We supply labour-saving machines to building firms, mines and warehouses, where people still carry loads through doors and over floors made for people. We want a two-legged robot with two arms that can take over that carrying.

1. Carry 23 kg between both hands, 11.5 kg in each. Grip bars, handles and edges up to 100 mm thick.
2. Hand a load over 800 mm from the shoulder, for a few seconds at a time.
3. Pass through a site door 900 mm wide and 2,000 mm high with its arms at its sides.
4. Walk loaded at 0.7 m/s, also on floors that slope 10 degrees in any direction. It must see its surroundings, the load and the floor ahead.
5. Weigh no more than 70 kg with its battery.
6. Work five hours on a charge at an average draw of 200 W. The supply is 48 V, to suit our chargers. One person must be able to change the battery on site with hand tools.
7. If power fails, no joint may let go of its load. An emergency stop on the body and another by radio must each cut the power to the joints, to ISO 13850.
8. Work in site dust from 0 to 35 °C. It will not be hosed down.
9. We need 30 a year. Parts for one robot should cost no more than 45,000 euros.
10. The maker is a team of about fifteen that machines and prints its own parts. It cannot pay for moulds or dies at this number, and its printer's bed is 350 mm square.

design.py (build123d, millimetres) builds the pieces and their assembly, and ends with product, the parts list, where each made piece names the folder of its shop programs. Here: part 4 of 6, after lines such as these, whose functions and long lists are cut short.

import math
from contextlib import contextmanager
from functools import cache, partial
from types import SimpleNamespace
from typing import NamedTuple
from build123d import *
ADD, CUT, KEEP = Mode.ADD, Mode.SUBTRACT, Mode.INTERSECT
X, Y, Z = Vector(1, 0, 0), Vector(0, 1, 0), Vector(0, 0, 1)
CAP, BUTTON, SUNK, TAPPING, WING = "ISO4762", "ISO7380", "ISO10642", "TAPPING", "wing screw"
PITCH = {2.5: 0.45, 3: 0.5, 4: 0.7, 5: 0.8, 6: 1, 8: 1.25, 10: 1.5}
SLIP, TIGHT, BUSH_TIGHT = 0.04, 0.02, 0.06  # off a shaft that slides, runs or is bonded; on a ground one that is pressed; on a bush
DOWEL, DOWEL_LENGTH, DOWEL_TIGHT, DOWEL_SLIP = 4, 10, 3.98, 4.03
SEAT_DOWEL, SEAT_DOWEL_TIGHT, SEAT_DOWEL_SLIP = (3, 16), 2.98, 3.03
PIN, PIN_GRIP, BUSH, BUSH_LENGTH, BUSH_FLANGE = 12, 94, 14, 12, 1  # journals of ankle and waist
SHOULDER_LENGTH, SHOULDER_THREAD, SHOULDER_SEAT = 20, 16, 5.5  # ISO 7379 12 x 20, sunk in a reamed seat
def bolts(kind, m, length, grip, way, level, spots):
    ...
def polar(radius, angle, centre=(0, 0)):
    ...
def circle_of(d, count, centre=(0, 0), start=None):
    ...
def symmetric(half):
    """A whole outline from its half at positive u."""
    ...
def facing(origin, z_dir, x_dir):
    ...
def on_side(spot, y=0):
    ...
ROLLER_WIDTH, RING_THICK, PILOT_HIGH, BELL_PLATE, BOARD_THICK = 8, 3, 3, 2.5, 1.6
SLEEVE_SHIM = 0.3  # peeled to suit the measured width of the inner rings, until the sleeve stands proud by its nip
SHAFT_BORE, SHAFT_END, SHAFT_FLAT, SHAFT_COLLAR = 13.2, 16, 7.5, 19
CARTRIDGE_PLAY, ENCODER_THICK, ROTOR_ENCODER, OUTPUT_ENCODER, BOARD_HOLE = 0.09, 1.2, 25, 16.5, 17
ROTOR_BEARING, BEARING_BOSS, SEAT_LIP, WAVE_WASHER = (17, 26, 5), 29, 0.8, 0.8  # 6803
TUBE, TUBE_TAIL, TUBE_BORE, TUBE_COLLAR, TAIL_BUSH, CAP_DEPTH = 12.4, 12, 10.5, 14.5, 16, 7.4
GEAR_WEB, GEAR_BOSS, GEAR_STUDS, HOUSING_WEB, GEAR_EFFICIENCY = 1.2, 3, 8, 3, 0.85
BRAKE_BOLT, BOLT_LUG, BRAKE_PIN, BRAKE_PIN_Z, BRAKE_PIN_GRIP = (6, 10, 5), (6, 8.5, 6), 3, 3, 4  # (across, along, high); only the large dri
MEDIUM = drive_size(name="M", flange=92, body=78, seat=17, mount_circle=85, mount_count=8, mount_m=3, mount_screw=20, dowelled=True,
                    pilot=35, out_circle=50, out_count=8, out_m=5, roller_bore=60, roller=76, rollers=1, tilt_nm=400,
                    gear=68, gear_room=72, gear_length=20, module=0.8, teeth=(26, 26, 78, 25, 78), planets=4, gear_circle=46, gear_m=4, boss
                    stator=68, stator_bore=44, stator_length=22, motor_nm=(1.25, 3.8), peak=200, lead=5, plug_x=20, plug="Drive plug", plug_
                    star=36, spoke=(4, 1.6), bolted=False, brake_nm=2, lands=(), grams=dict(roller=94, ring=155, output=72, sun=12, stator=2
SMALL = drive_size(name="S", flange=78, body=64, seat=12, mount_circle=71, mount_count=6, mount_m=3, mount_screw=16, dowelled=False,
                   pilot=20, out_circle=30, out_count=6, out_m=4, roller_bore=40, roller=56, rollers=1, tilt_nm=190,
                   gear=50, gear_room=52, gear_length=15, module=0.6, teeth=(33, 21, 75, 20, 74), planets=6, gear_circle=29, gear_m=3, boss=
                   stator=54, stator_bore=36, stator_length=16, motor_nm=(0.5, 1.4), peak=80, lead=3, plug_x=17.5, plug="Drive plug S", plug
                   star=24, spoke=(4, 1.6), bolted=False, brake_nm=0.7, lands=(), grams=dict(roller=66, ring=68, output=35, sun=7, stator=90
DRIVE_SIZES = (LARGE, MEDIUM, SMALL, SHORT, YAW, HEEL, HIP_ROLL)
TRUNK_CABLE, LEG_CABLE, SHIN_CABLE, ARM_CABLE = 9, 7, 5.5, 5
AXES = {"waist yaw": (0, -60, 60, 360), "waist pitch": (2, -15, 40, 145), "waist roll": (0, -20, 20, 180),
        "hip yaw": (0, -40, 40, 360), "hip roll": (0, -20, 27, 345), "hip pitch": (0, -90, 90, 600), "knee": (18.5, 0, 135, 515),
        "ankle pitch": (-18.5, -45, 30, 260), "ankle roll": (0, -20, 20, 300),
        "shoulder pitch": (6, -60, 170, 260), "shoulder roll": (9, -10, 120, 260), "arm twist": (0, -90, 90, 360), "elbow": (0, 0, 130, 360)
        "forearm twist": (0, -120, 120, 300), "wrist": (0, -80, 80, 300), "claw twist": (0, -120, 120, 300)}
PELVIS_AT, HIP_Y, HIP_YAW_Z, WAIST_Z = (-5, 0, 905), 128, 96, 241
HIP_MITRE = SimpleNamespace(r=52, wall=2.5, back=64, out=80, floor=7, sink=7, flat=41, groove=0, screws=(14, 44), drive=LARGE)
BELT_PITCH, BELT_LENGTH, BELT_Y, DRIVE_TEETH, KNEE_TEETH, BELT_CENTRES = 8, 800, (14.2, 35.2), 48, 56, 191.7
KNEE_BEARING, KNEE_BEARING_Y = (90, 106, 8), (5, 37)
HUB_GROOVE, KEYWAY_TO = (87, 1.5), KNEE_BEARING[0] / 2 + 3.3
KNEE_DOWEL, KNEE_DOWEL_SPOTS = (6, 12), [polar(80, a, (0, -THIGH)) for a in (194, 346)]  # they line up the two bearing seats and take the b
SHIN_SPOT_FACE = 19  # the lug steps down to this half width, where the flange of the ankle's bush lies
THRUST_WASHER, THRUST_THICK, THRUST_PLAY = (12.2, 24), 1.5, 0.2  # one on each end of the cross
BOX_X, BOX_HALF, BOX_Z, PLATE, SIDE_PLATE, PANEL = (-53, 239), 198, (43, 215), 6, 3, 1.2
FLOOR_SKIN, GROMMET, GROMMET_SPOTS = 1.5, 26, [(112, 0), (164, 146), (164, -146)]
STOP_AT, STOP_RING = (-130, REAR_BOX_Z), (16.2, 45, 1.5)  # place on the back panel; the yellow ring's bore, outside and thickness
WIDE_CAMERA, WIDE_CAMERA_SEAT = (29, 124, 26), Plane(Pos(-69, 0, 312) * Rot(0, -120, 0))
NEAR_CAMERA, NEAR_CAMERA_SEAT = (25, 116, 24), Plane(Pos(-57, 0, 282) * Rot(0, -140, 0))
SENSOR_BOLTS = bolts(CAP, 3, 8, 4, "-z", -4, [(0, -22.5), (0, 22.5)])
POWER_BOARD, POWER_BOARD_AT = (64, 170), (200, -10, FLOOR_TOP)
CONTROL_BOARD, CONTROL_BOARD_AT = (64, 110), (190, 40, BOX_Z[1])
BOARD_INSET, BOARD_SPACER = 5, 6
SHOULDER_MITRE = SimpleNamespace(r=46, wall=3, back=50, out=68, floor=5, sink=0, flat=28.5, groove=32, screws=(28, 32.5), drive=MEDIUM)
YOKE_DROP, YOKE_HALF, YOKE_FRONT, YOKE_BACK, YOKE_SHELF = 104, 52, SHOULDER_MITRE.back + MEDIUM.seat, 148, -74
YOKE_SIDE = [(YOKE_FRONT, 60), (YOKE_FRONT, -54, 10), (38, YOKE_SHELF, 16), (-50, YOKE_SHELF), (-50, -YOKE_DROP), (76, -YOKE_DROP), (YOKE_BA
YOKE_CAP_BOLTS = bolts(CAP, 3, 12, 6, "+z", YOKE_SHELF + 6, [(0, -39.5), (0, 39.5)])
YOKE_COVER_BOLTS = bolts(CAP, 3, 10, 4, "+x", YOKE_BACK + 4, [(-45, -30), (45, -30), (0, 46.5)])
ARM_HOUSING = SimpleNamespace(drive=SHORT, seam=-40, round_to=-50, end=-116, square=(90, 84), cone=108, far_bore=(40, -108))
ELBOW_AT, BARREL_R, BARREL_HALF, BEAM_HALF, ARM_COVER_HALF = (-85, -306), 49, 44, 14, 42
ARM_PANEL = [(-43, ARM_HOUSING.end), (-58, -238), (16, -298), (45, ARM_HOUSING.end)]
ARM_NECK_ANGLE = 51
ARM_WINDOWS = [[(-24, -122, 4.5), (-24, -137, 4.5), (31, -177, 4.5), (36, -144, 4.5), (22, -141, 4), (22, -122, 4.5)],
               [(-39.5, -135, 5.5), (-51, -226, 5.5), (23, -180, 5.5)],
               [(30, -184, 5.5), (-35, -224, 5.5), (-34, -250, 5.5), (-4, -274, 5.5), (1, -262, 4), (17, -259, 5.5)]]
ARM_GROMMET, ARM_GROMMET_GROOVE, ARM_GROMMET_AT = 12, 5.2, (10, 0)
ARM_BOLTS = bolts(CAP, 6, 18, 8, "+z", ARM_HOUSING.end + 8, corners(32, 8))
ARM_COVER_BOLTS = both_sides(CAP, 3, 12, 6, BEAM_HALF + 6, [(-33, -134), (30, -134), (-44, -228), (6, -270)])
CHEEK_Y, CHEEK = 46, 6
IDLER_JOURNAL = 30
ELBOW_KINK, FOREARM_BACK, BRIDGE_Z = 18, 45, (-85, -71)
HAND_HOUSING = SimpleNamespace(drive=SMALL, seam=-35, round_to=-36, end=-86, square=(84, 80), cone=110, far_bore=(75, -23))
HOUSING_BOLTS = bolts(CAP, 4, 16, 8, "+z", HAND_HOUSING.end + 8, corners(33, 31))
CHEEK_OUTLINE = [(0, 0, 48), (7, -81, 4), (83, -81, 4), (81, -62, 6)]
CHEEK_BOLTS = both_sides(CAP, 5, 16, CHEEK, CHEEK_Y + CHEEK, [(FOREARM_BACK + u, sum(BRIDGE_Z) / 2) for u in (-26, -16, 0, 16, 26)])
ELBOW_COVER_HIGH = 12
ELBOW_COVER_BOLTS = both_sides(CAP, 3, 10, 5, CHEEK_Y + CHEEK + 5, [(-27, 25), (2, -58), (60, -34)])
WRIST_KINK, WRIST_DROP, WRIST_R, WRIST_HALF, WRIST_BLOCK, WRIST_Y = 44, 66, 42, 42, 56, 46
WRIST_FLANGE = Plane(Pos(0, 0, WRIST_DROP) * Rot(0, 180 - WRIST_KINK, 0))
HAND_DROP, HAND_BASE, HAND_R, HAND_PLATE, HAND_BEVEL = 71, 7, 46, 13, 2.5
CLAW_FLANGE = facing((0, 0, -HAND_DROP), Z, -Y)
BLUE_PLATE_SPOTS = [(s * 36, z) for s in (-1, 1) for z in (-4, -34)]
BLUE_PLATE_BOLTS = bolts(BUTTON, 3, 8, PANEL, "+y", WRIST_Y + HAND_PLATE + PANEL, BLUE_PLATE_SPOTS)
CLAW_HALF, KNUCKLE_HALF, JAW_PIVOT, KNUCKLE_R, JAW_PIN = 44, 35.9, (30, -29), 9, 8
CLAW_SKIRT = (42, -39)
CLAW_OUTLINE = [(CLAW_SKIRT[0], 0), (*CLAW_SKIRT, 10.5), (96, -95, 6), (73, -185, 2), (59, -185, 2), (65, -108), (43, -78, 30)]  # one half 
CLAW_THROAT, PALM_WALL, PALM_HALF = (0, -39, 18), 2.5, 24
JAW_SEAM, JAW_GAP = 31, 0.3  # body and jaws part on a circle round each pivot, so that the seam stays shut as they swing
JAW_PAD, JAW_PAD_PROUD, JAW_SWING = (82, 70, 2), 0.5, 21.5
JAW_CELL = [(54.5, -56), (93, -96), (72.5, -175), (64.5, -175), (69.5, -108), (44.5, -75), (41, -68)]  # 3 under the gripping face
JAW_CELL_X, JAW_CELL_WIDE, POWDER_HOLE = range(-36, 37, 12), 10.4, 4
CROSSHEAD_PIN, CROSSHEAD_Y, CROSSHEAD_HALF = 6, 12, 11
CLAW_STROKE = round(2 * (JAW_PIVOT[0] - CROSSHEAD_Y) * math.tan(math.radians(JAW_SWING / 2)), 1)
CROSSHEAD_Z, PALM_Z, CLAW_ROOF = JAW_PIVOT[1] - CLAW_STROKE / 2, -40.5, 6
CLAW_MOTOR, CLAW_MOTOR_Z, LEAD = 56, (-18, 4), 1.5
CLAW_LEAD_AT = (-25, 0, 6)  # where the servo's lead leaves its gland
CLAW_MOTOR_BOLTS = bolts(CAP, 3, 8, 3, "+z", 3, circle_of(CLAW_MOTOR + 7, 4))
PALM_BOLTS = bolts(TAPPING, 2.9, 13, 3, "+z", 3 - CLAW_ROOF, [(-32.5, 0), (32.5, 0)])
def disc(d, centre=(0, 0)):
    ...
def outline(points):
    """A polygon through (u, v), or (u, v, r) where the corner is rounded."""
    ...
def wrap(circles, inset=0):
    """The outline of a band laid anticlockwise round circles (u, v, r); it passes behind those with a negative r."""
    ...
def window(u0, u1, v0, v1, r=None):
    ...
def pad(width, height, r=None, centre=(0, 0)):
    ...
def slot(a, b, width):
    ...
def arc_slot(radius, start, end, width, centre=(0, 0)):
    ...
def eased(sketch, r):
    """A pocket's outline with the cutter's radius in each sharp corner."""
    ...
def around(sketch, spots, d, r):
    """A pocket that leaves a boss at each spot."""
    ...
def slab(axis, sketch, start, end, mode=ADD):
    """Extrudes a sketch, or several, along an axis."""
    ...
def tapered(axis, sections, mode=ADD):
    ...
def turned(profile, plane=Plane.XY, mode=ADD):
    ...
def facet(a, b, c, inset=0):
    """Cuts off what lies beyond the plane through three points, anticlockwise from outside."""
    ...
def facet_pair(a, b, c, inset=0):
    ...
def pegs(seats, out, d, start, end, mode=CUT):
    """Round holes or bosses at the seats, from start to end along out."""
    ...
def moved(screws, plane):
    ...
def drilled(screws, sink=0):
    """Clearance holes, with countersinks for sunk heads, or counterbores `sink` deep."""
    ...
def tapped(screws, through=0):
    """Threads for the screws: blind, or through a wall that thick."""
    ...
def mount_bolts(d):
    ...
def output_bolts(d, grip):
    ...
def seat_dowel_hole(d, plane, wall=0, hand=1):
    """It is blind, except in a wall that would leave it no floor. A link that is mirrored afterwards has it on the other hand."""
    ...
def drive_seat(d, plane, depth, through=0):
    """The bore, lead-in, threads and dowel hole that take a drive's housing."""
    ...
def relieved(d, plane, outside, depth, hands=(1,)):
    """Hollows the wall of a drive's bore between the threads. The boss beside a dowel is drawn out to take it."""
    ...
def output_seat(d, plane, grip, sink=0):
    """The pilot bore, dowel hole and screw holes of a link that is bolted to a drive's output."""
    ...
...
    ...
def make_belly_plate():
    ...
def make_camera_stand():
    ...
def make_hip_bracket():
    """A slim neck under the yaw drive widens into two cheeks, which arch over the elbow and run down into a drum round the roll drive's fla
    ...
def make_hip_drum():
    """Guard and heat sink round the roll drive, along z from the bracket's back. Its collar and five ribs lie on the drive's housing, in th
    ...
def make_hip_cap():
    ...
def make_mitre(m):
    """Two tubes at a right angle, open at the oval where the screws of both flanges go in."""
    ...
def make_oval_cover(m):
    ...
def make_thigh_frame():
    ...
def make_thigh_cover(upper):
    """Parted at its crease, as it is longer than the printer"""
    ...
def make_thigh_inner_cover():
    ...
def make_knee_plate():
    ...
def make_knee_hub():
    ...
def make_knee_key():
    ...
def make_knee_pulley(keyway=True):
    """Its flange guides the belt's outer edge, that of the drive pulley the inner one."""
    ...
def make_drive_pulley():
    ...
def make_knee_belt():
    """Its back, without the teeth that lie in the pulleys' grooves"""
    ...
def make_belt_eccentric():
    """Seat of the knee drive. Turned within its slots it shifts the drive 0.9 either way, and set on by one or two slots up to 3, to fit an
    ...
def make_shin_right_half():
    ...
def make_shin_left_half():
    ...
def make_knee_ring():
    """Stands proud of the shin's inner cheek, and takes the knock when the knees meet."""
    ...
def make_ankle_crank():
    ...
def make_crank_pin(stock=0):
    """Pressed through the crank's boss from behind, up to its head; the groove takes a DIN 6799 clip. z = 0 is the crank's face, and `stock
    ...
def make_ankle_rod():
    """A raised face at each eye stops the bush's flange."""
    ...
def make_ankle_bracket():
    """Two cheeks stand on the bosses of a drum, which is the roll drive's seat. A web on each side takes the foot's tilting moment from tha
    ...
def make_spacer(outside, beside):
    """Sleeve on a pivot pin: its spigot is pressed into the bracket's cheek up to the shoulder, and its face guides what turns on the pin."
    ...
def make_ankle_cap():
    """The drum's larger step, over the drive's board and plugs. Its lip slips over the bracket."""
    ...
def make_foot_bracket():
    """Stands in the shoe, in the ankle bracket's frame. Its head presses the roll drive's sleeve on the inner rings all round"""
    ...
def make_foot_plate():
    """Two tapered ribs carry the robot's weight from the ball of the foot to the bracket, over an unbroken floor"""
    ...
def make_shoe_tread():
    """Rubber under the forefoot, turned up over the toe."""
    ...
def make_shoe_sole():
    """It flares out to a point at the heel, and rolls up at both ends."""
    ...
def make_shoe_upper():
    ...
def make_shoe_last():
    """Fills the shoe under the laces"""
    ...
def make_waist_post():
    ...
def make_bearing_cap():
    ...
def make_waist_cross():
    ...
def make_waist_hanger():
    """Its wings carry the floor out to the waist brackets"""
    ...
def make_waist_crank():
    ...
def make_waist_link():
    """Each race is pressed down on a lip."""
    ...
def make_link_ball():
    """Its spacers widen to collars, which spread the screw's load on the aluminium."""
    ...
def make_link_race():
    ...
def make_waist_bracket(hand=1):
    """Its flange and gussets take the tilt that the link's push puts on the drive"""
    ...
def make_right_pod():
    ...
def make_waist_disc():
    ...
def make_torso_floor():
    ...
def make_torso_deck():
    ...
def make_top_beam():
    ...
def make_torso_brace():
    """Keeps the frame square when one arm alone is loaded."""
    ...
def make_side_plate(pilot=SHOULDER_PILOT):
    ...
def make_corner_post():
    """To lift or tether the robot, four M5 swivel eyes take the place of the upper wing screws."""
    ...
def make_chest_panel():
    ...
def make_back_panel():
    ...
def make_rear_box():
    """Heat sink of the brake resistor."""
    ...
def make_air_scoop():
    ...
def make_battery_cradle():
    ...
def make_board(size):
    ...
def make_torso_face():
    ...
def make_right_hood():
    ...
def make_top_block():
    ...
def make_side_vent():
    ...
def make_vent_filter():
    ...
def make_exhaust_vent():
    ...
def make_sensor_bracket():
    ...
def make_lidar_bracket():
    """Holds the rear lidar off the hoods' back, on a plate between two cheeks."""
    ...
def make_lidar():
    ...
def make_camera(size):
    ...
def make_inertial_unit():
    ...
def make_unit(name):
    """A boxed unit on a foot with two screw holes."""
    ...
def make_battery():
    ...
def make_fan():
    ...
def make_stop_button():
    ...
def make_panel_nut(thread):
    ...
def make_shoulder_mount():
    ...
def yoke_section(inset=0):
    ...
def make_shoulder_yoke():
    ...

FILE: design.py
def make_yoke_cap():
    with BuildPart() as part:
        turned([(0, YOKE_SHELF), (90, YOKE_SHELF), (90, YOKE_SHELF + 11), (72, YOKE_SHELF + 19), (0, YOKE_SHELF + 19)])
        slab("x", outline(symmetric([(45, YOKE_SHELF), (45, YOKE_SHELF + 11), (36, YOKE_SHELF + 19)])), 0, 62)
        slab("z", disc(68), YOKE_SHELF, YOKE_SHELF + 16.5, CUT)
        slab("y", Pos(-0.4, 0) * outline(YOKE_SIDE), -50, 50, CUT)
        drilled(YOKE_CAP_BOLTS, 15)
    return part.part


def make_yoke_cover():
    """Closes the yoke's back and its slanting underside."""
    heel, knee = YOKE_SIDE[5], YOKE_SIDE[6]
    with BuildPart() as part:
        slab("y", outline([(YOKE_BACK, 60), (knee[0], knee[1] - 0.3), (heel[0] + 0.3, heel[1]), (heel[0] + 18, heel[1]), (YOKE_BACK + 11, knee[1] - 6), (YOKE_BACK + 11, 60)]), -YOKE_HALF, YOKE_HALF)
        tapered("x", [(yoke_section(), 60), (yoke_section(), YOKE_BACK + 3), (yoke_section(8), YOKE_BACK + 11)], KEEP)
        facet_pair((heel[0] + 5, YOKE_HALF, heel[1]), (knee[0] + 5, YOKE_HALF, knee[1]), (heel[0] + 18, YOKE_HALF - 9, heel[1]))
        slab("y", outline([(YOKE_BACK - 5, 30), (heel[0], heel[1] + 4), (heel[0] + 18, heel[1] + 4), (YOKE_BACK + 8.5, knee[1] - 4), (YOKE_BACK + 8.5, 30)]), -39, 39, CUT)
        drilled(YOKE_COVER_BOLTS, 10)
    return part.part


def twist_section(h):
    d, (bore, z) = h.drive, h.far_bore
    return [(d.body, -d.seat, 0.5), (d.flange, -d.seat), (d.flange, h.round_to), (h.cone, h.end), (bore, h.end), (bore, z), (d.body, z)]


def twist_seam(h):
    return h.drive.flange - 0.7, h.seam, h.seam + 1


def twist_housing(h):
    """Round at the drive's flange, square at the far end."""
    d = h.drive
    turned(twist_section(h))
    root, start, end = twist_seam(h)
    slab("z", disc(d.flange + 1) - disc(root), start, end, CUT)
    for u, v in ((1, 0), (0, 1), (-1, 0), (0, -1)):
        half = h.square[abs(v)] / 2
        top = max(half, d.flange / 2 + 0.2)
        facet((u * half, v * half, h.end), (u * half - v, v * half + u, h.end), (u * top, v * top, h.round_to))
    tapped(mount_bolts(d))
    seat_dowel_hole(d, Plane.XY)


def make_arm_housing():
    with BuildPart() as part:
        twist_housing(ARM_HOUSING)
        slab("z", pad(44, 60, 14), ARM_HOUSING.end, 0, CUT)
        for s in (-1, 1):
            slab("z", eased(disc(90) & window(-50, 50, s * 17, s * 39.5), 6.5), ARM_HOUSING.end, -66, CUT)
        relieved(MEDIUM, Plane.XY, MEDIUM.flange - 4, 44)
        drilled(ARM_BOLTS)
    return part.part


def make_hand_housing():
    with BuildPart() as part:
        twist_housing(HAND_HOUSING)
        slab("z", [slot((1.04 * p.X, 1.04 * p.Y), (1.4 * p.X, 1.4 * p.Y), 12.6) for p in HOUSING_BOLTS.seats], HOUSING_BOLTS.seats[0].Z, 0, CUT)
        drilled(HOUSING_BOLTS)
    return part.part


def elbow_drive(s):
    return facing(on_side(ELBOW_AT, s * CHEEK_Y), Y * s, on_side(polar(1, ARM_NECK_ANGLE)))


def make_arm_beam():
    seat = CHEEK_Y - MEDIUM.seat
    neck = wrap([(*ELBOW_AT, BARREL_R), (*polar(16, ARM_NECK_ANGLE + 180, ARM_PANEL[2]), 0), (*ARM_PANEL[2], 0), (*ARM_PANEL[1], 0)])
    hollow = eased((Face(neck.outer_wire().offset_2d(-2.5)) - disc(2 * BARREL_R, ELBOW_AT) - pad(13, 200, None, (-50, -200))).faces().sort_by(SortBy.AREA)[-1], 4.5)
    web = (outline(ARM_PANEL) + neck).face()
    with BuildPart() as part:
        slab("y", web.fillet_2d(10.5, web.vertices().sort_by_distance(ARM_PANEL[1])[:1]), -BEAM_HALF, BEAM_HALF)
        slab("y", neck, -40, 40)
        slab("y", disc(2 * BARREL_R, ELBOW_AT), -BARREL_HALF, BARREL_HALF)
        slab("y", [outline(points) for points in ARM_WINDOWS], -BEAM_HALF, BEAM_HALF, CUT)
        for s in (-1, 1):
            slab("y", disc(MEDIUM.flange + 1, ELBOW_AT), s * seat, s * BARREL_HALF, CUT)
            slab("y", hollow, s * 1.5, s * BARREL_HALF, CUT)
            slab("y", slot(polar(40, ARM_NECK_ANGLE, ELBOW_AT), polar(76, ARM_NECK_ANGLE, ELBOW_AT), 9), s * seat, s * BARREL_HALF, CUT)  # cable way
            drive_seat(MEDIUM, elbow_drive(s), seat)
            tapped(ARM_COVER_BOLTS[s > 0])
        relieved(MEDIUM, elbow_drive(1), MEDIUM.flange + 0.5, 2 * seat, hands=(-1, 1))
        slab("z", disc(ARM_GROMMET, ARM_GROMMET_AT), -125, ARM_HOUSING.end, CUT)
        tapped(ARM_BOLTS)
    return part.part


@cache
def make_right_arm_cover():
    def body(wall):
        with BuildPart() as solid:
            shape = outline(ARM_PANEL).outer_wire()
            slab("y", Face(shape.offset_2d(-0.3 - wall, kind=Kind.INTERSECTION)), BEAM_HALF, ARM_COVER_HALF - wall)
            a, b, c, d = ARM_PANEL
            facet(on_side(a, 30), on_side((a[0] + 9, a[1]), ARM_COVER_HALF), on_side(b, 30), wall)
            facet(on_side(d, 30), on_side(c, 30), on_side((d[0] - 6, d[1]), ARM_COVER_HALF), wall)
            facet((-56, ARM_COVER_HALF, -234), (26, ARM_COVER_HALF, -240), on_side(c, ARM_COVER_HALF - 5), wall)
        return solid.part
    with BuildPart() as part:
        add(body(0))
        add(body(2), mode=CUT)
        pegs(ARM_COVER_BOLTS[1].seats, Y, 10, -6, 20, ADD)
        add(body(0), mode=KEEP)
        drilled(ARM_COVER_BOLTS[1], 25)
        slab("y", slot(polar(66, ARM_NECK_ANGLE, ELBOW_AT), polar(76, ARM_NECK_ANGLE, ELBOW_AT), 9), BEAM_HALF, 37, CUT)
    return part.part


# ======== Elbow, wrist and claw

IDLER_BOLTS = bolts(CAP, 3, 20, 13, "+z", -4, circle_of(MEDIUM.mount_circle, 8)[::2])


def make_elbow_idler():
    """Closes the barrel behind the drive and carries the inner cheek; z = 0 is that cheek's face."""
    journal = IDLER_JOURNAL - SLIP
    with BuildPart() as part:
        turned([(79, -MEDIUM.seat), (MEDIUM.flange + 0.9, -MEDIUM.seat, 0.5), (MEDIUM.flange + 0.9, -4), (76, -4), (76, -2.5), (40, -2.5), (40, -0.2), (journal, -0.2), (journal, CHEEK, 0.5), (24, CHEEK), (24, -6), (79, -6)])
        drilled(IDLER_BOLTS)
        slab("z", window(30, 50, -11, 11), -MEDIUM.seat, -6, CUT)
    return part.part


CHEEK_FLANGE = facing((0, CHEEK_Y, 0), Y, Z)


def make_elbow_cheek():
    with BuildPart() as part:
        slab("y", wrap(CHEEK_OUTLINE), CHEEK_Y, CHEEK_Y + CHEEK)
        slab("y", [disc(MEDIUM.pilot), disc(DOWEL_SLIP, (0, MEDIUM.out_circle / 2)), wrap([(27, -37, 13.5), (22, -58, 11), (62, -58, 11)])], CHEEK_Y, CHEEK_Y + CHEEK, CUT)
        slab("y", [arc_slot(37.5, *ends, 10.5) for ends in ((-5, 45), (72, 115), (160, 205), (232, 258))], CHEEK_Y, CHEEK_Y + CHEEK, CUT)
        drilled(moved(output_bolts(MEDIUM, CHEEK), CHEEK_FLANGE))
        drilled(CHEEK_BOLTS[1])
        tapped(ELBOW_COVER_BOLTS[1], through=CHEEK)
    return part.part


@cache
def make_right_elbow_cover():
    foot = CHEEK_Y + CHEEK
    top = foot + ELBOW_COVER_HIGH
    crest = [(0, 0, 44), (10, -72, 4), (78, -72, 4), (76, -61, 6)]
    with BuildPart() as part:
        tapered("y", [(wrap(CHEEK_OUTLINE), foot), (wrap(CHEEK_OUTLINE), foot + 7), (wrap(crest), top)])
        tapered("y", [(wrap(CHEEK_OUTLINE, 1.8), foot), (wrap(CHEEK_OUTLINE, 1.8), foot + 5.8), (wrap(crest, 1.5), top - 1.6)], CUT)
        pegs(ELBOW_COVER_BOLTS[1].seats, Y, 10, -5, 6, ADD)
        drilled(ELBOW_COVER_BOLTS[1], 10)
    return part.part


def make_elbow_bridge():
    centre = (FOREARM_BACK, 0)
    with BuildPart() as part:
        slab("z", pad(HAND_HOUSING.square[0], 2 * CHEEK_Y, 3, centre) - pad(54, 60, 9, centre) - pad(74, 44, 9, centre), *BRIDGE_Z)
        for screws in (*CHEEK_BOLTS, moved(HOUSING_BOLTS, FOREARM_DRIVE)):
            tapped(screws)
    return part.part


FOREARM_DRIVE = facing((FOREARM_BACK, 0, BRIDGE_Z[0] + HAND_HOUSING.end), -Z, X)


def wrist_drive(s):
    return facing((0, s * WRIST_Y, 0), Y * s, -WRIST_FLANGE.x_dir)


def make_wrist_housing():
    seat = WRIST_Y - SMALL.seat
    ridge = [(p.X, p.Z) for p in (WRIST_FLANGE.from_local_coords((u, 0)) for u in (-24, 20))]
    with BuildPart() as part:
        slab("y", wrap([(0, 0, WRIST_R), (WRIST_R, WRIST_BLOCK, 0), (-WRIST_R, WRIST_BLOCK, 0)]), -WRIST_HALF, WRIST_HALF)
        slab("y", outline([(WRIST_R, WRIST_BLOCK), *ridge]), -25, 25)
        pegs([WRIST_FLANGE.origin], WRIST_FLANGE.z_dir, SMALL.flange + 3, -40, 0)
        extrude(WRIST_FLANGE.offset(6) * window(-40, 21, -22, 22, 10.5), 100, mode=CUT)  # way for the flange's screws and the cable
        output_seat(SMALL, WRIST_FLANGE, 6)
        for s in (-1, 1):
            slab("y", disc(SMALL.flange + 1), s * seat, s * WRIST_HALF, CUT)
            drive_seat(SMALL, wrist_drive(s), seat)
        relieved(SMALL, wrist_drive(1), SMALL.flange, 2 * seat)
        slab("x", slot((-30, 26), (30, 26), 9), -WRIST_R, 7 - WRIST_R, CUT)
    return part.part


WRIST_CAP_BOLTS = bolts(CAP, 3, 16, 9, "+z", -3, circle_of(SMALL.mount_circle, 6)[::2])


def make_wrist_cap():
    with BuildPart() as part:
        turned([(62, -SMALL.seat), (SMALL.flange, -SMALL.seat), (SMALL.flange, -3.7), (2 * WRIST_R, -3.7), (2 * WRIST_R, 0), (68, 7), (0, 7), (0, 5), (62, 5)])
        drilled(WRIST_CAP_BOLTS, 12)
    return part.part


HAND_FLANGE = facing((0, WRIST_Y, 0), Y, Z)


def hand_plate(inset, r):
    u, v = HAND_R - inset - r, inset + r - HAND_DROP
    return wrap([(0, 0, HAND_R - inset), (-u, v, r), (u, v, r)])


def make_wrist_bracket():
    face = WRIST_Y + HAND_PLATE
    with BuildPart() as part:
        slab("y", hand_plate(0, 0), WRIST_Y, face)
        chamfer(part.faces().sort_by(Axis.Y)[-1].edges(), HAND_BEVEL)
        slab("z", wrap([(0, 0, 41), (HAND_R, WRIST_Y, 0), (-HAND_R, WRIST_Y, 0)]), -HAND_DROP, HAND_BASE - HAND_DROP)
        slab("y", around(hand_plate(7, 6), BLUE_PLATE_SPOTS, 10, 4.5), WRIST_Y + 4, face, CUT)
        slab("y", slot((0, -36), (0, -54), 14), WRIST_Y, face, CUT)  # cable way
        output_seat(SMALL, HAND_FLANGE, 4)
        output_seat(SMALL, CLAW_FLANGE, HAND_BASE)
        tapped(BLUE_PLATE_BOLTS)
    return part.part


def make_wrist_plate():
    with BuildPart() as part:
        slab("y", hand_plate(4, 4), WRIST_Y + HAND_PLATE, WRIST_Y + HAND_PLATE + PANEL)
        drilled(BLUE_PLATE_BOLTS)
    return part.part


def claw_outline():
    """The open claw, seen along its pivots."""
    whole, half = symmetric(CLAW_OUTLINE), len(CLAW_OUTLINE)
    return outline([*whole[:half], CLAW_THROAT, *whole[half:]])


def claw_root(gap=0):
    """What lies on the body's side of the jaws' seams."""
    (y, z), (_, skirt) = JAW_PIVOT, CLAW_SKIRT
    return window(-70, 70, skirt, 5) + window(-y, y, z - JAW_SEAM + 5, 5) + [disc(2 * (JAW_SEAM + gap), (s * y, z)) for s in (-1, 1)]

def make_claw_body():
    """The jaws' pins are pressed in from behind, and end blind in the front cheek."""
    (y, z), (side, skirt), gap = JAW_PIVOT, CLAW_SKIRT, KNUCKLE_HALF + JAW_GAP
    room = 2 * side - 4
    with BuildPart() as part:
        slab("x", claw_outline() & claw_root(), -CLAW_HALF, CLAW_HALF)
        slab("z", pad(2 * gap, 140), z - JAW_SEAM, skirt, CUT)
        slab("z", pad(2 * gap, room, 4.2), skirt, -14, CUT)
        slab("z", [pad(54, room, 6.5), pad(2 * gap, 50, 6.5)], -14, -CLAW_ROOF, CUT)
        slab("z", disc(CLAW_MOTOR + 0.1), -CLAW_ROOF, 0, CUT)
        slab("x", [disc(JAW_PIN - TIGHT, (s * y, z)) for s in (-1, 1)], 1.5 - CLAW_HALF, CLAW_HALF, CUT)
        for s in (-1, 1):
            lead_in(JAW_PIN - TIGHT, (CLAW_HALF, s * y, z), X)
        tapped(moved(HOUSING_BOLTS, Plane.XY.offset(-HAND_HOUSING.end)))
        tapped(CLAW_MOTOR_BOLTS, through=CLAW_ROOF)
        drilled(PALM_BOLTS, CLAW_ROOF)
    return part.part


def jaw_face():
    """The bed of the pad in the gripping face: x along the claw's depth, y toward the root, z into the gap."""
    root, tip = (Vector(0, *p[:2]) for p in (CLAW_OUTLINE[5], CLAW_OUTLINE[4]))
    return facing((root + tip) / 2, (tip - root).cross(X), X).offset(JAW_PAD_PROUD - JAW_PAD[2])


def make_jaw():
    """Its tongue lies flush between the body's cheeks, and its inner lip slides over the palm as it closes."""
    (y, z), (side, skirt), along = JAW_PIVOT, CLAW_SKIRT, 180 + JAW_SWING / 2
    half = claw_outline() & window(PALM_HALF + JAW_GAP, 120, -200, skirt - JAW_GAP)
    neck = half & outline([(y - 8, skirt), polar(JAW_SEAM - 7, -88, JAW_PIVOT), polar(JAW_SEAM + 1, -73, JAW_PIVOT), (80, -80), (80, skirt)])
    tail = wrap([(y, z, KNUCKLE_R), (CROSSHEAD_Y, CROSSHEAD_Z, 7), (y - 7, skirt - 1, 0), (y + KNUCKLE_R - 1, skirt - 1, 0)])
    face = jaw_face()
    with BuildPart() as part:
        slab("x", tail, -KNUCKLE_HALF, KNUCKLE_HALF)
        slab("z", pad(2 * KNUCKLE_HALF, 2 * side - 5.4, 5.5), skirt - 2, 0, KEEP)
        slab("x", neck, -KNUCKLE_HALF, KNUCKLE_HALF)
        slab("x", half - claw_root(JAW_GAP), -CLAW_HALF, CLAW_HALF)
        slab("z", window(-CROSSHEAD_HALF - 0.5, CROSSHEAD_HALF + 0.5, 0, 24), skirt - 8, z - 6, CUT)
        slab("z", window(-CROSSHEAD_HALF - 0.5, CROSSHEAD_HALF + 0.5, 0, 22), z - 6, -15, CUT)
        slab("x", slot(polar(17.5, along, JAW_PIVOT), polar(30, along, JAW_PIVOT), CROSSHEAD_PIN + 0.25), -CLAW_HALF, CLAW_HALF, CUT)
        slab("x", disc(JAW_PIN + 2.2, JAW_PIVOT), -CLAW_HALF, CLAW_HALF, CUT)
        extrude(face * pad(JAW_PAD[0] + 0.6, JAW_PAD[1] + 0.6, 3), JAW_PAD[2], mode=CUT)
        for x in JAW_CELL_X:
            slab("x", outline(JAW_CELL), x - JAW_CELL_WIDE / 2, x + JAW_CELL_WIDE / 2, CUT)
        pegs([face.from_local_coords((x, v)) for x in JAW_CELL_X for v in (-14, 28)], face.z_dir, POWDER_HOLE, -5, 0)  # the cells are blown out through these
    return part.part


def make_jaw_pad():
    with BuildPart() as part:
        slab("z", pad(*JAW_PAD[:2], 3), 0, JAW_PAD[2])
    return part.part


def make_crosshead():
    with BuildPart() as part:
        slab("z", pad(2 * CROSSHEAD_HALF, 36, 2) - disc(14), -5, 5)
        slab("x", [disc(CROSSHEAD_PIN - TIGHT, (s * CROSSHEAD_Y, 0)) for s in (-1, 1)], -CROSSHEAD_HALF, CROSSHEAD_HALF, CUT)
        lead_in(14, (0, 0, -5), -Z)
        for s in (-1, 1):
            lead_in(CROSSHEAD_PIN - TIGHT, (CROSSHEAD_HALF, s * CROSSHEAD_Y, 0), X)
    return part.part


def make_palm_plate():
    """The round throat between the body's cheeks. It hangs on two posts, and is the nut's stop."""
    throat = claw_outline() & claw_root() & window(-PALM_HALF, PALM_HALF, -100, PALM_Z)
    behind = Pos(0, PALM_WALL * math.sqrt(2)) * claw_outline() - pad(10, 200)
    with BuildPart() as part:
        slab("x", throat - behind, -KNUCKLE_HALF, KNUCKLE_HALF)
        slab("z", [window(s * (CLAW_MOTOR / 2 + 0.5), s * KNUCKLE_HALF, -4, 4) for s in (-1, 1)], PALM_Z, -CLAW_ROOF)
        tapped(PALM_BOLTS)
    return part.part


def make_claw_motor():
    """It lies deep in the claw's body, which leaves the twist drive's cores their room."""
    (foot, top), (x, y, z) = CLAW_MOTOR_Z, CLAW_LEAD_AT
    with BuildPart() as part:
        turned([(8.1, foot), (CLAW_MOTOR, foot, 1), (CLAW_MOTOR, 0), (CLAW_MOTOR + 14, 0), (CLAW_MOTOR + 14, 3), (42, 3), (42, top, 0.5), (0, top), (0, foot + 17), (16.2, foot + 17), (16.2, foot + 9.9), (8.1, foot + 9.9)])
        slab("z", window(x - 4, x + 4, y, y + 6, 1), 3, z + 4)
        drilled(CLAW_MOTOR_BOLTS)
    return part.part


def make_claw_screw():
    foot = CLAW_MOTOR_Z[0]
    with BuildPart() as part:
        turned([(0, PALM_Z + 1), (8, PALM_Z + 1, 0.5), (8, foot + 10), (16, foot + 10), (16, foot + 16.9), (0, foot + 16.9)])
    return part.part


def make_claw_nut():
    with BuildPart() as part:
        top = CLAW_MOTOR_Z[0] - CLAW_STROKE
        turned([(8.1, PALM_Z), (20, PALM_Z), (20, CROSSHEAD_Z - 5), (14 + BUSH_TIGHT, CROSSHEAD_Z - 5), (14 + BUSH_TIGHT, top, 0.4), (8.1, top)])
    return part.part


# ======== List of pieces

AL7075, AL6061, AL5052, STEEL, NYLON = "aluminium 7075-T6", "aluminium 6061-T6", "aluminium 5052-H32", "alloy steel 42CrMo4", "PA12"
SILVER, BLACK, GRAPHITE, BLUE = "aluminium", "#1b1b1d anodised", "#3a3a3c anodised", "#1552d8 anodised"
BLACK_NYLON, GREY_NYLON, BLUE_NYLON, GREY_PAINT = "#1b1b1d plastic", "#333335 plastic", "#1552d8 plastic", "#333335 paint"
PIECES, MAKERS = {}, {}


def made(name, maker, material, finish):
    PIECES[name], MAKERS[name] = {"folder": name.lower().replace(" ", "_"), "material": material, "finish": finish}, maker


def bought(name, maker, label, finish="steel", **more):
    PIECES[name], MAKERS[name] = {"bought": label, "finish": finish, **more}, maker
    return name


def bearing(name, sizes, label, rim, grams, vee=True):
    bore, outside, width = sizes
    more = {"grams": grams / 2, "material": "bearing steel 100Cr6"}
    bought(f"{name} inner", partial(make_inner_ring, bore, bore + rim, width, vee), label, **more)
    bought(f"{name} outer", partial(make_outer_ring, bore + rim + 0.06, outside, width, vee), label, **more)


def list_drive_parts(d):
    n, grams, own = d.name, d.grams, [group for group, source in d.source.items() if source is d]
    made(f"Drive housing {n}", partial(make_drive_housing, d), AL7075, SILVER)
    if "tube" in own:
        made(f"Cable tube {n}", partial(make_cable_tube, d), AL6061, SILVER)
    if "seal" in own:
        roller = f"crossed roller bearing {d.roller_bore} x {d.roller} x {ROLLER_WIDTH}, full complement, {d.tilt_nm} Nm static"
        made(f"Clamp ring {n}", partial(make_clamp_ring, d), AL7075, SILVER)
        made(f"Seal sleeve {n}", partial(make_seal_sleeve, d), AL6061, GRAPHITE)
        shim = partial(ring, d.roller_bore + 0.1, d.sleeve, d.z_roller, d.z_roller + SLEEVE_SHIM)
        bought(f"Sleeve shim {n}", shim, f"laminated shim ring {d.roller_bore} x {d.sleeve} x 0.5, peeled in layers of 0.025", material="stainless steel 304", grams=round(0.02 * d.sleeve, 1))
        bearing(f"Output bearing {n}", (d.roller_bore, d.roller, ROLLER_WIDTH), roller, 6, grams["roller"])
        bought(f"Lip seal {n}", partial(ring, d.sleeve, d.seal, d.z_roller + 0.5, -2), f"rotary lip seal {d.sleeve} x {d.seal} x {-2.5 - d.z_roller:g}", "black rubber", material="rubber NBR")
    if "output" in own:
        made(f"Output flange {n}", partial(make_output_flange, d), AL7075, SILVER)
    if "gear" in own:
        reducer = f"hollow Wolfrom planetary reducer set {d.gear} x {d.gear_length}, {d.ratio:g}:1, {d.peak} Nm peak"
        threads = [{"male": False, "d": d.gear_m, "pitch": PITCH[d.gear_m], "from": [p.X, p.Y, d.z_output + GEAR_BOSS], "to": [p.X, p.Y, d.z_output - GEAR_WEB]} for p in d.gear_bolts.seats]
        bought(f"Ring gear {n}", partial(make_ring_gear, d), reducer, grams=grams["ring"])
        bought(f"Output ring {n}", partial(make_output_ring, d), reducer, grams=grams["output"], threads=threads)
        bought(f"Sun gear {n}", partial(make_sun_gear, d), reducer, grams=grams["sun"])
        bought(f"Brake star {n}", partial(make_brake_star, d), f"slip hub with a hardened {d.star} mm star wheel for a pin brake, set to {d.brake_nm} Nm", grams=grams["star"])
    if "motor" in own:
        motor = f"frameless servo motor {d.stator} x {d.stator_length}, 48 V, {d.motor_nm[0]} Nm rated, {d.motor_nm[1]} Nm peak"
        made(f"Rotor shaft {n}", partial(make_rotor_shaft, d), STEEL, "steel")
        bought(f"Stator {n}", partial(make_stator, d), motor, "copper", grams=grams["stator"])
        bought(f"Rotor {n}", partial(make_rotor, d), motor, grams=grams["rotor"])
    if "back" in own:
        made(f"End bell {n}", partial(make_end_bell, d), AL6061, SILVER)
        made(f"Drive cap {n}", partial(make_drive_cap, d), AL6061, BLACK)
        made(f"Driver board {n}", partial(make_driver_board, d), "FR4", "green plastic")


for size in DRIVE_SIZES:
    list_drive_parts(size)
made("Tail bush", make_tail_bush, "acetal (POM)", "white plastic")
bearing("Rotor bearing", ROTOR_BEARING, "BEARING 6803", 2.9, 8, vee=False)
bearing("Knee bearing", KNEE_BEARING, "thin-section four-point bearing 90 x 106 x 8", 6, 110)
bought("Wave washer", partial(ring, 23, ROTOR_BEARING[1], 0, WAVE_WASHER), f"split wave washer that clings in a 26 bore, 1.8 high when free, 40 N at {WAVE_WASHER}", material="spring steel", grams=0.3)
bought("Brake solenoid", partial(make_brake_solenoid, 0.5), "locking solenoid 12 V, 0.5 W holding, with a spring-extended 3 mm pin", "blackened steel", grams=5)
bought("Bolt solenoid", partial(make_brake_solenoid, 0.5 + BRAKE_PIN_GRIP), "solenoid 12 V, 0.5 W holding, with a spring-extended 3 mm push rod", "blackened steel", grams=5.2)
made("Brake bolt", make_brake_bolt, "tool steel O1", "blackened steel")
bought("Rotor encoder ring", partial(ring, SHAFT_END, ROTOR_ENCODER, -ENCODER_THICK, 0),
       f"magnetic encoder ring {SHAFT_END} x {ROTOR_ENCODER} x {ENCODER_THICK}, N42SH, ten pole pairs on its face, as many as the motor has", "blackened steel", grams=2.6)
bought("Output encoder ring", partial(ring, TUBE_TAIL, OUTPUT_ENCODER, 0, 2), f"magnetic encoder ring {TUBE_TAIL} x {OUTPUT_ENCODER} x 2, N42SH, two poles across", "blackened steel", grams=1.5)
BUS_PLUG = "keyed connector Micro-Fit, right-angle header with latching plug, 2 x {} snap-in crimp contacts for 13 A and 1.3 mm2, {} of them a pole"
for size, grams in ((MEDIUM, 3.8), (SMALL, 3.1)):
    bought(size.plug, partial(make_drive_plug, size), BUS_PLUG.format(size.plug_columns, size.plug_columns - 2), "black plastic", grams=grams)

for name, maker, material, finish in [
    ("Pelvis", make_pelvis, AL7075, SILVER), ("Pelvis cap", make_pelvis_cap, NYLON, BLACK_NYLON),
    ("Belly plate", make_belly_plate, AL5052, SILVER), ("Camera stand", make_camera_stand, NYLON, BLACK_NYLON),
    ("Hip bracket", make_hip_bracket, AL7075, SILVER), ("Hip drum", make_hip_drum, AL6061, SILVER), ("Hip cap", make_hip_cap, NYLON, BLACK_NYLON),
    ("Hip elbow", partial(make_mitre, HIP_MITRE), AL7075, SILVER), ("Hip oval cover", partial(make_oval_cover, HIP_MITRE), NYLON, BLACK_NYLON),
    ("Thigh frame", make_thigh_frame, AL6061, SILVER), ("Upper thigh cover", partial(make_thigh_cover, True), NYLON, BLACK_NYLON),
    ("Lower thigh cover", partial(make_thigh_cover, False), NYLON, BLACK_NYLON), ("Thigh inner cover", make_thigh_inner_cover, AL5052, BLACK),
    ("Knee plate", make_knee_plate, AL7075, BLACK), ("Knee hub", make_knee_hub, AL7075, BLACK), ("Knee ring", make_knee_ring, NYLON, BLACK_NYLON),
    ("Knee pulley", make_knee_pulley, AL7075, SILVER), ("Drive pulley", make_drive_pulley, AL7075, SILVER), ("Belt eccentric", make_belt_eccentric, AL7075, SILVER),
    ("Shin right half", make_shin_right_half, AL7075, BLACK), ("Shin left half", make_shin_left_half, AL7075, BLACK),
    ("Ankle crank", make_ankle_crank, AL7075, BLACK), ("Crank pin", make_crank_pin, STEEL, "blackened steel"), ("Ankle rod", make_ankle_rod, AL7075, SILVER),
    ("Ankle bracket", make_ankle_bracket, AL7075, SILVER), ("Ankle cap", make_ankle_cap, AL6061, SILVER),
    ("Ankle spacer", partial(make_spacer, 26, SHIN_SPOT_FACE + BUSH_FLANGE), AL6061, SILVER),
    ("Rod spacer", partial(make_spacer, 17, BUSH_LENGTH / 2), AL6061, SILVER),
    ("Foot bracket", make_foot_bracket, AL7075, BLACK), ("Foot plate", make_foot_plate, AL7075, SILVER), ("Shoe last", make_shoe_last, NYLON, BLACK_NYLON),
    ("Waist post", make_waist_post, AL7075, BLACK), ("Waist cross", make_waist_cross, AL7075, BLACK), ("Waist hanger", make_waist_hanger, AL7075, BLACK),
    ("Bearing cap", make_bearing_cap, AL7075, BLACK), ("Waist crank", make_waist_crank, AL7075, BLACK), ("Waist link", make_waist_link, AL7075, BLACK),
    ("Right waist bracket", make_waist_bracket, AL6061, BLACK), ("Left waist bracket", lambda: other_hand(make_waist_bracket(-1)), AL6061, BLACK), ("Waist disc", make_waist_disc, AL6061, BLUE),
    ("Right pod", make_right_pod, NYLON, BLACK_NYLON), ("Left pod", lambda: other_hand(make_right_pod()), NYLON, BLACK_NYLON),
    ("Torso floor", make_torso_floor, AL7075, BLACK), ("Torso deck", make_torso_deck, AL6061, BLACK), ("Top beam", make_top_beam, AL6061, BLACK),
    ("Side plate", make_side_plate, AL7075, BLACK), ("Corner post", make_corner_post, AL6061, SILVER), ("Chest panel", make_chest_panel, AL5052, BLACK), ("Back panel", make_back_panel, AL5052, BLACK),
    ("Torso brace", make_torso_brace, AL6061, BLACK), ("Rear box", make_rear_box, AL6061, BLACK),
    ("Right battery cradle", make_battery_cradle, NYLON, GREY_NYLON), ("Left battery cradle", lambda: other_hand(make_battery_cradle()), NYLON, GREY_NYLON),
    ("Power board", partial(make_board, POWER_BOARD), "FR4", "green plastic"), ("Control board", partial(make_board, CONTROL_BOARD), "FR4", "green plastic"),
    ("Torso face", make_torso_face, NYLON, GREY_NYLON), ("Right hood", make_right_hood, NYLON, GREY_NYLON), ("Left hood", lambda: other_hand(make_right_hood()), NYLON, GREY_NYLON),
    ("Top block", make_top_block, NYLON, BLUE_NYLON), ("Side vent", make_side_vent, NYLON, BLACK_NYLON), ("Exhaust vent", make_exhaust_vent, NYLON, BLACK_NYLON),
    ("Sensor bracket", make_sensor_bracket, NYLON, BLACK_NYLON), ("Lidar bracket", make_lidar_bracket, NYLON, BLACK_NYLON), ("Air scoop", make_air_scoop, NYLON, GREY_NYLON),
    ("Shoulder mount", make_shoulder_mount, AL6061, SILVER), ("Shoulder elbow", partial(make_mitre, SHOULDER_MITRE), AL7075, SILVER),
    ("Shoulder oval cover", partial(make_oval_cover, SHOULDER_MITRE), NYLON, GREY_NYLON),
    ("Shoulder yoke", make_shoulder_yoke, AL7075, SILVER), ("Yoke cap", make_yoke_cap, NYLON, GREY_NYLON), ("Yoke cover", make_yoke_cover, NYLON, GREY_NYLON),
    ("Arm housing", make_arm_housing, AL6061, SILVER), ("Arm beam", make_arm_beam, AL6061, SILVER),
    ("Right arm cover", make_right_arm_cover, NYLON, BLACK_NYLON), ("Left arm cover", lambda: other_hand(make_right_arm_cover()), NYLON, BLACK_NYLON),
    ("Elbow idler", make_elbow_idler, AL7075, SILVER), ("Elbow cheek", make_elbow_cheek, AL7075, SILVER), ("Elbow bridge", make_elbow_bridge, AL6061, SILVER),
    ("Right elbow cover", make_right_elbow_cover, NYLON, GREY_NYLON), ("Left elbow cover", lambda: other_hand(make_right_elbow_cover()), NYLON, GREY_NYLON),
    ("Hand housing", make_hand_housing, AL6061, SILVER), ("Wrist housing", make_wrist_housing, AL6061, GRAPHITE), ("Wrist cap", make_wrist_cap, NYLON, GREY_NYLON),
    ("Wrist bracket", make_wrist_bracket, AL7075, SILVER), ("Wrist plate", make_wrist_plate, AL5052, BLUE),
    ("Claw body", make_claw_body, AL6061, GREY_PAINT), ("Jaw", make_jaw, NYLON, GREY_NYLON), ("Jaw pad", make_jaw_pad, "rubber NBR", "black rubber"),
    ("Crosshead", make_crosshead, AL7075, GRAPHITE), ("Palm plate", make_palm_plate, NYLON, GREY_NYLON),
]:
    made(name, maker, material, finish)

SENSOR_THREADS = [{"male": False, "d": 3, "pitch": 0.5, "from": [p.X, p.Y, 0], "to": [p.X, p.Y, 6]} for p in SENSOR_BOLTS.seats]
CLAW_SERVO, SHOE, LINK_BEARING = "flat servo 48 V 90 W 6000 rpm with 5:1 gearhead and lead screw Tr8x1.5 with nut", "laced running shoe, made to order", "spherical plain bearing 8 x 22 with misalignment spacers"


def thread(male, d, pitch, start, end):
    return [{"male": male, "d": d, "pitch": pitch, "from": [0, 0, start], "to": [0, 0, end]}]


bought("Dowel", partial(make_dowel, DOWEL, DOWEL_LENGTH), "ISO2338 4x10")
bought("Seat dowel", partial(make_dowel, *SEAT_DOWEL), "ISO2338 3x16")
bought("Knee dowel", partial(make_dowel, *KNEE_DOWEL), "ISO2338 6x12")
bought("Jaw pin", partial(make_dowel, JAW_PIN, 85), "ISO2338 8x85", "blackened steel")
bought("Crosshead pin", partial(make_dowel, CROSSHEAD_PIN, 70), "hardened dowel pin DIN 6325 6 x 70", grams=15.5)
bought("Bush", partial(make_bush, False), "PTFE-lined wrapped bush 12 x 14 x 12", "bronze", grams=4)
bought("Flanged bush", partial(make_bush, True), "PTFE-lined wrapped bush 12 x 14 x 12 with a 20 mm flange", "bronze", grams=5)
bought("Thrust washer", partial(ring, *THRUST_WASHER, 0, THRUST_THICK), "self-lubricating polymer thrust washer 12 x 24 x 1.5", "dark grey plastic", grams=0.7)
bought("Jaw bush", partial(ring, JAW_PIN + 0.05, JAW_PIN + 2, 0, 12), "PTFE-lined wrapped bush 8 x 10 x 12", "bronze", grams=3)
bought("Elbow bush", partial(ring, IDLER_JOURNAL + 0.03, MEDIUM.pilot + BUSH_TIGHT, 0, CHEEK), "oiled sintered bronze bush 30 x 35 x 6", "bronze", grams=10)
bought("Shoulder screw", make_shoulder_screw, f"shoulder screw ISO 7379 {PIN} x {SHOULDER_LENGTH}, M10", grams=41.5, threads=thread(True, 10, 1.5, 0, -SHOULDER_THREAD))
bought("Pivot pin", make_pivot_pin, f"hardened clevis pin {PIN} x {PIN_GRIP} with a clip groove", "nickel", grams=90)
bought("Pin clip", make_e_clip, "DIN6799 9")
bought("Hub ring", partial(ring, HUB_GROOVE[0], 95, 0, HUB_GROOVE[1] - 0.1), "spiral retaining ring for a 90 mm shaft", material="spring steel", grams=12, flexible=True)
bought("Knee key", make_knee_key, "parallel key 8 x 7 x 22, round ends", grams=9)
bought("Knee belt", make_knee_belt, f"toothed belt 8M-{BELT_LENGTH}-21 for H8M pulleys to ISO 13050, carbon cords", "black rubber", grams=80)
bought("Set screw", make_set_screw, "ISO4026 M4x5")
bought("Arm grommet", partial(make_grommet, ARM_GROMMET, ARM_GROMMET_GROOVE, 8.5, 14), f"cable grommet for a {ARM_GROMMET} mm hole in a 5 mm wall", "black rubber", material="rubber EPDM", grams=0.7)
bought("Grommet", partial(make_grommet, GROMMET, FLOOR_SKIN, 20, 30), f"cable grommet for a {GROMMET} mm hole in {FLOOR_SKIN} mm sheet", "black rubber", material="rubber EPDM", grams=2)
bought("Cable clip", make_cable_clip, "self-adhesive cable clip 5.5 mm", "black plastic", grams=0.6)
bought("Knee cable clamp", partial(make_cable_clamp, SHIN_CABLE), f"nylon P-clamp for a {SHIN_CABLE} mm cable", "black plastic", grams=1.2)
bought("Trunk clamp", partial(make_cable_clamp, TRUNK_CABLE), f"nylon P-clamp for a {TRUNK_CABLE} mm cable", "black plastic", grams=1.5)
bought("Link ball", make_link_ball, LINK_BEARING, grams=14)
bought("Link race", make_link_race, LINK_BEARING, grams=9)
bought("Shoe upper", make_shoe_upper, SHOE, "#3b3b3b fabric", material="fabric", grams=130)
bought("Shoe sole", make_shoe_sole, SHOE, "#e8e8e8 plastic", material="foam", grams=240)
bought("Shoe tread", make_shoe_tread, SHOE, "#1552d8 plastic", material="rubber", grams=50)
bought("Claw motor", make_claw_motor, CLAW_SERVO, "blackened steel", grams=170)
bought("Claw screw", make_claw_screw, CLAW_SERVO, grams=25)
bought("Claw nut", make_claw_nut, CLAW_SERVO, "bronze", grams=18)
PACK = "lithium-ion battery 13S5P 48 V 24 Ah with protection board, thermistor and power button, in an aluminium case"
bought("Battery", make_battery, PACK, "blackened steel", grams=5420)
bought("Fan", make_fan, "fan 80 x 15, 12 V 2 W", "black plastic", grams=55)
bought("Vent filter", make_vent_filter, "fine-dust filter mat 91.5 x 141.5 x 9 with a self-adhesive rim", "#3b3b3b fabric", material="foam", grams=4)
bought("Lidar", make_lidar, "dome lidar 12 V 7 W", BLACK_NYLON, grams=265, threads=SENSOR_THREADS)
bought("Wide camera", partial(make_camera, WIDE_CAMERA), "stereo depth camera 124 x 29 x 26, USB 5 V", BLACK_NYLON, grams=116, threads=SENSOR_THREADS)
bought("Near camera", partial(make_camera, NEAR_CAMERA), "stereo depth camera 116 x 25 x 24, 12 V and data by one coax", BLACK_NYLON, grams=75, threads=SENSOR_THREADS)
bought("Inertial unit", make_inertial_unit, "inertial measurement unit, RS-422, 12 V", "dark grey plastic", grams=30, threads=SENSOR_THREADS)
bought("Stop button", make_stop_button, "red emergency stop button 16 mm, two break contacts, 5 A", "#c8141e plastic", grams=25, threads=thread(True, 16, 1, 0, -12))
bought("Stop button nut", partial(make_panel_nut, 16), "panel nut M16x1", grams=3, threads=thread(False, 16, 1, 0, 3))
bought("Stop ring", partial(ring, *STOP_RING[:2], 0, STOP_RING[2]), "yellow ring 45 for a 16 mm emergency stop button", "#f5c400 plastic", grams=2.5)
bought("Board spacer", partial(ring, 3.2, 6, 0, BOARD_SPACER), "nylon spacer 3.2 x 6 x 6", "white plastic", grams=0.2)

for name, label, grams in [("Computer", "embedded AI computer 12 V 60 W with heat sink and four CAN FD ports", 700), ("Converter", "DC-DC converter 48 V to 12 V, 150 W", 110),
                           ("Contactor", "DC contactor 48 V 150 A with precharge stage, a make and a mirror contact, coil 12 V", 210), ("Main fuse", "fuse 58 V 100 A in its holder", 40),
                           ("Stop receiver", "radio stop receiver 12 V with aerial and two contacts", 70), ("Battery socket", "blind-mate battery connector 60 V 120 A, finger-safe", 35),
                           ("Brake resistor", "brake resistor 1.5 ohm 100 W, 2 kW for 1 s, aluminium case", 120)]:
    bought(name, partial(make_unit, name), label, "dark grey plastic", grams=grams)


# ======== Putting it together: every copy is placed on its body, in the order of assembly

HERE, FLIP = Location(), Rot(180, 0, 0)
frames = {"pelvis": Pos(*PELVIS_AT)}
places, bodies, units = {}, {"pelvis": []}, {}
joints, joins, couples, loops, stops, drives, tools, tails = [], [], [], [], [], [], [], []
benches = [[]]


def placed(at):
    return at.location if isinstance(at, Plane) else at


def point(body, p=(0, 0, 0), at=HERE):
    return [round(v, 4) for v in (frames[body] * placed(at) * Pos(Vector(p))).position]


def heading(body, way, at=HERE):
    frame = frames[body] * placed(at)
    return [round(v, 6) for v in (frame * Pos(Vector(way).normalized())).position - frame.position]


def put(piece, body, at=HERE):
    places.setdefault(piece, []).append(frames[body] * placed(at))
    copy = f"{piece}-{len(places[piece])}"
    bodies[body].append(copy)
    return copy


def step(copies, way=None, travel=60):
    benches[-1].append({"put": list(copies), **({"from": way, "travel": travel} if way else {})})
    return copies


def fit(piece, body, at=HERE, way=None, travel=60, **held):
    """One copy, brought from `way` in its own frame; press=, glue= or solder= name what it is joined to."""
    copy, = step([put(piece, body, at)], None if way is None else heading(body, way, at), travel)
    joins.extend([copy, other, how] for how, other in held.items())
    return copy


def screw_in(screws, body, at=HERE, reach=10):
    kind, m, length = screws[:3]
    size = f"{'' if kind == TAPPING else 'M'}{m:g}x{length:g}"
    title = {CAP: "Cap screw", BUTTON: "Button screw", SUNK: "Sunk screw", TAPPING: "Tapping screw", WING: "Wing screw"}[kind]
    more = dict(grams=12, threads=thread(True, m, PITCH[m], 0, -length)) if kind == WING else {}
    piece = bought(f"{title} {size}", partial(make_screw, kind, m, length), f"{kind} {size}", "steel" if kind in (CAP, SUNK) else "blackened steel", **more)
    step([put(piece, body, placed(at) * Plane(seat, z_dir=screws.out).location) for seat in screws.seats], heading(body, screws.out, at), length + reach)


@contextmanager
def aside(name, body, way, travel=100, at=HERE):
    """What is fitted inside this block is built on the bench, then brought in as one."""
    benches.append([])
    yield
    steps = benches.pop()
    benches[-1].append({"group": name, "steps": steps})
    step([f"@{name}"], heading(body, way, at), travel)


def joint(name, on, moves, at, axis, angle=0, kind="hinge", **more):
    frames[moves], bodies[moves] = frames[on] * placed(at) * Location((0, 0, 0), tuple(axis), angle), []
    joints.append({"name": name, "type": kind, "on": on, "moves": moves, "at": point(moves), "axis": heading(moves, axis), **more})
    return moves


def axis_data(name):
    return AXES[name.removeprefix("left ").removeprefix("right ")]


def main_axis(name, on, moves, at, axis):
    drawn, low, high, _ = axis_data(name)
    return joint(name, on, moves, at, axis, drawn, range=[low - drawn, high - drawn])
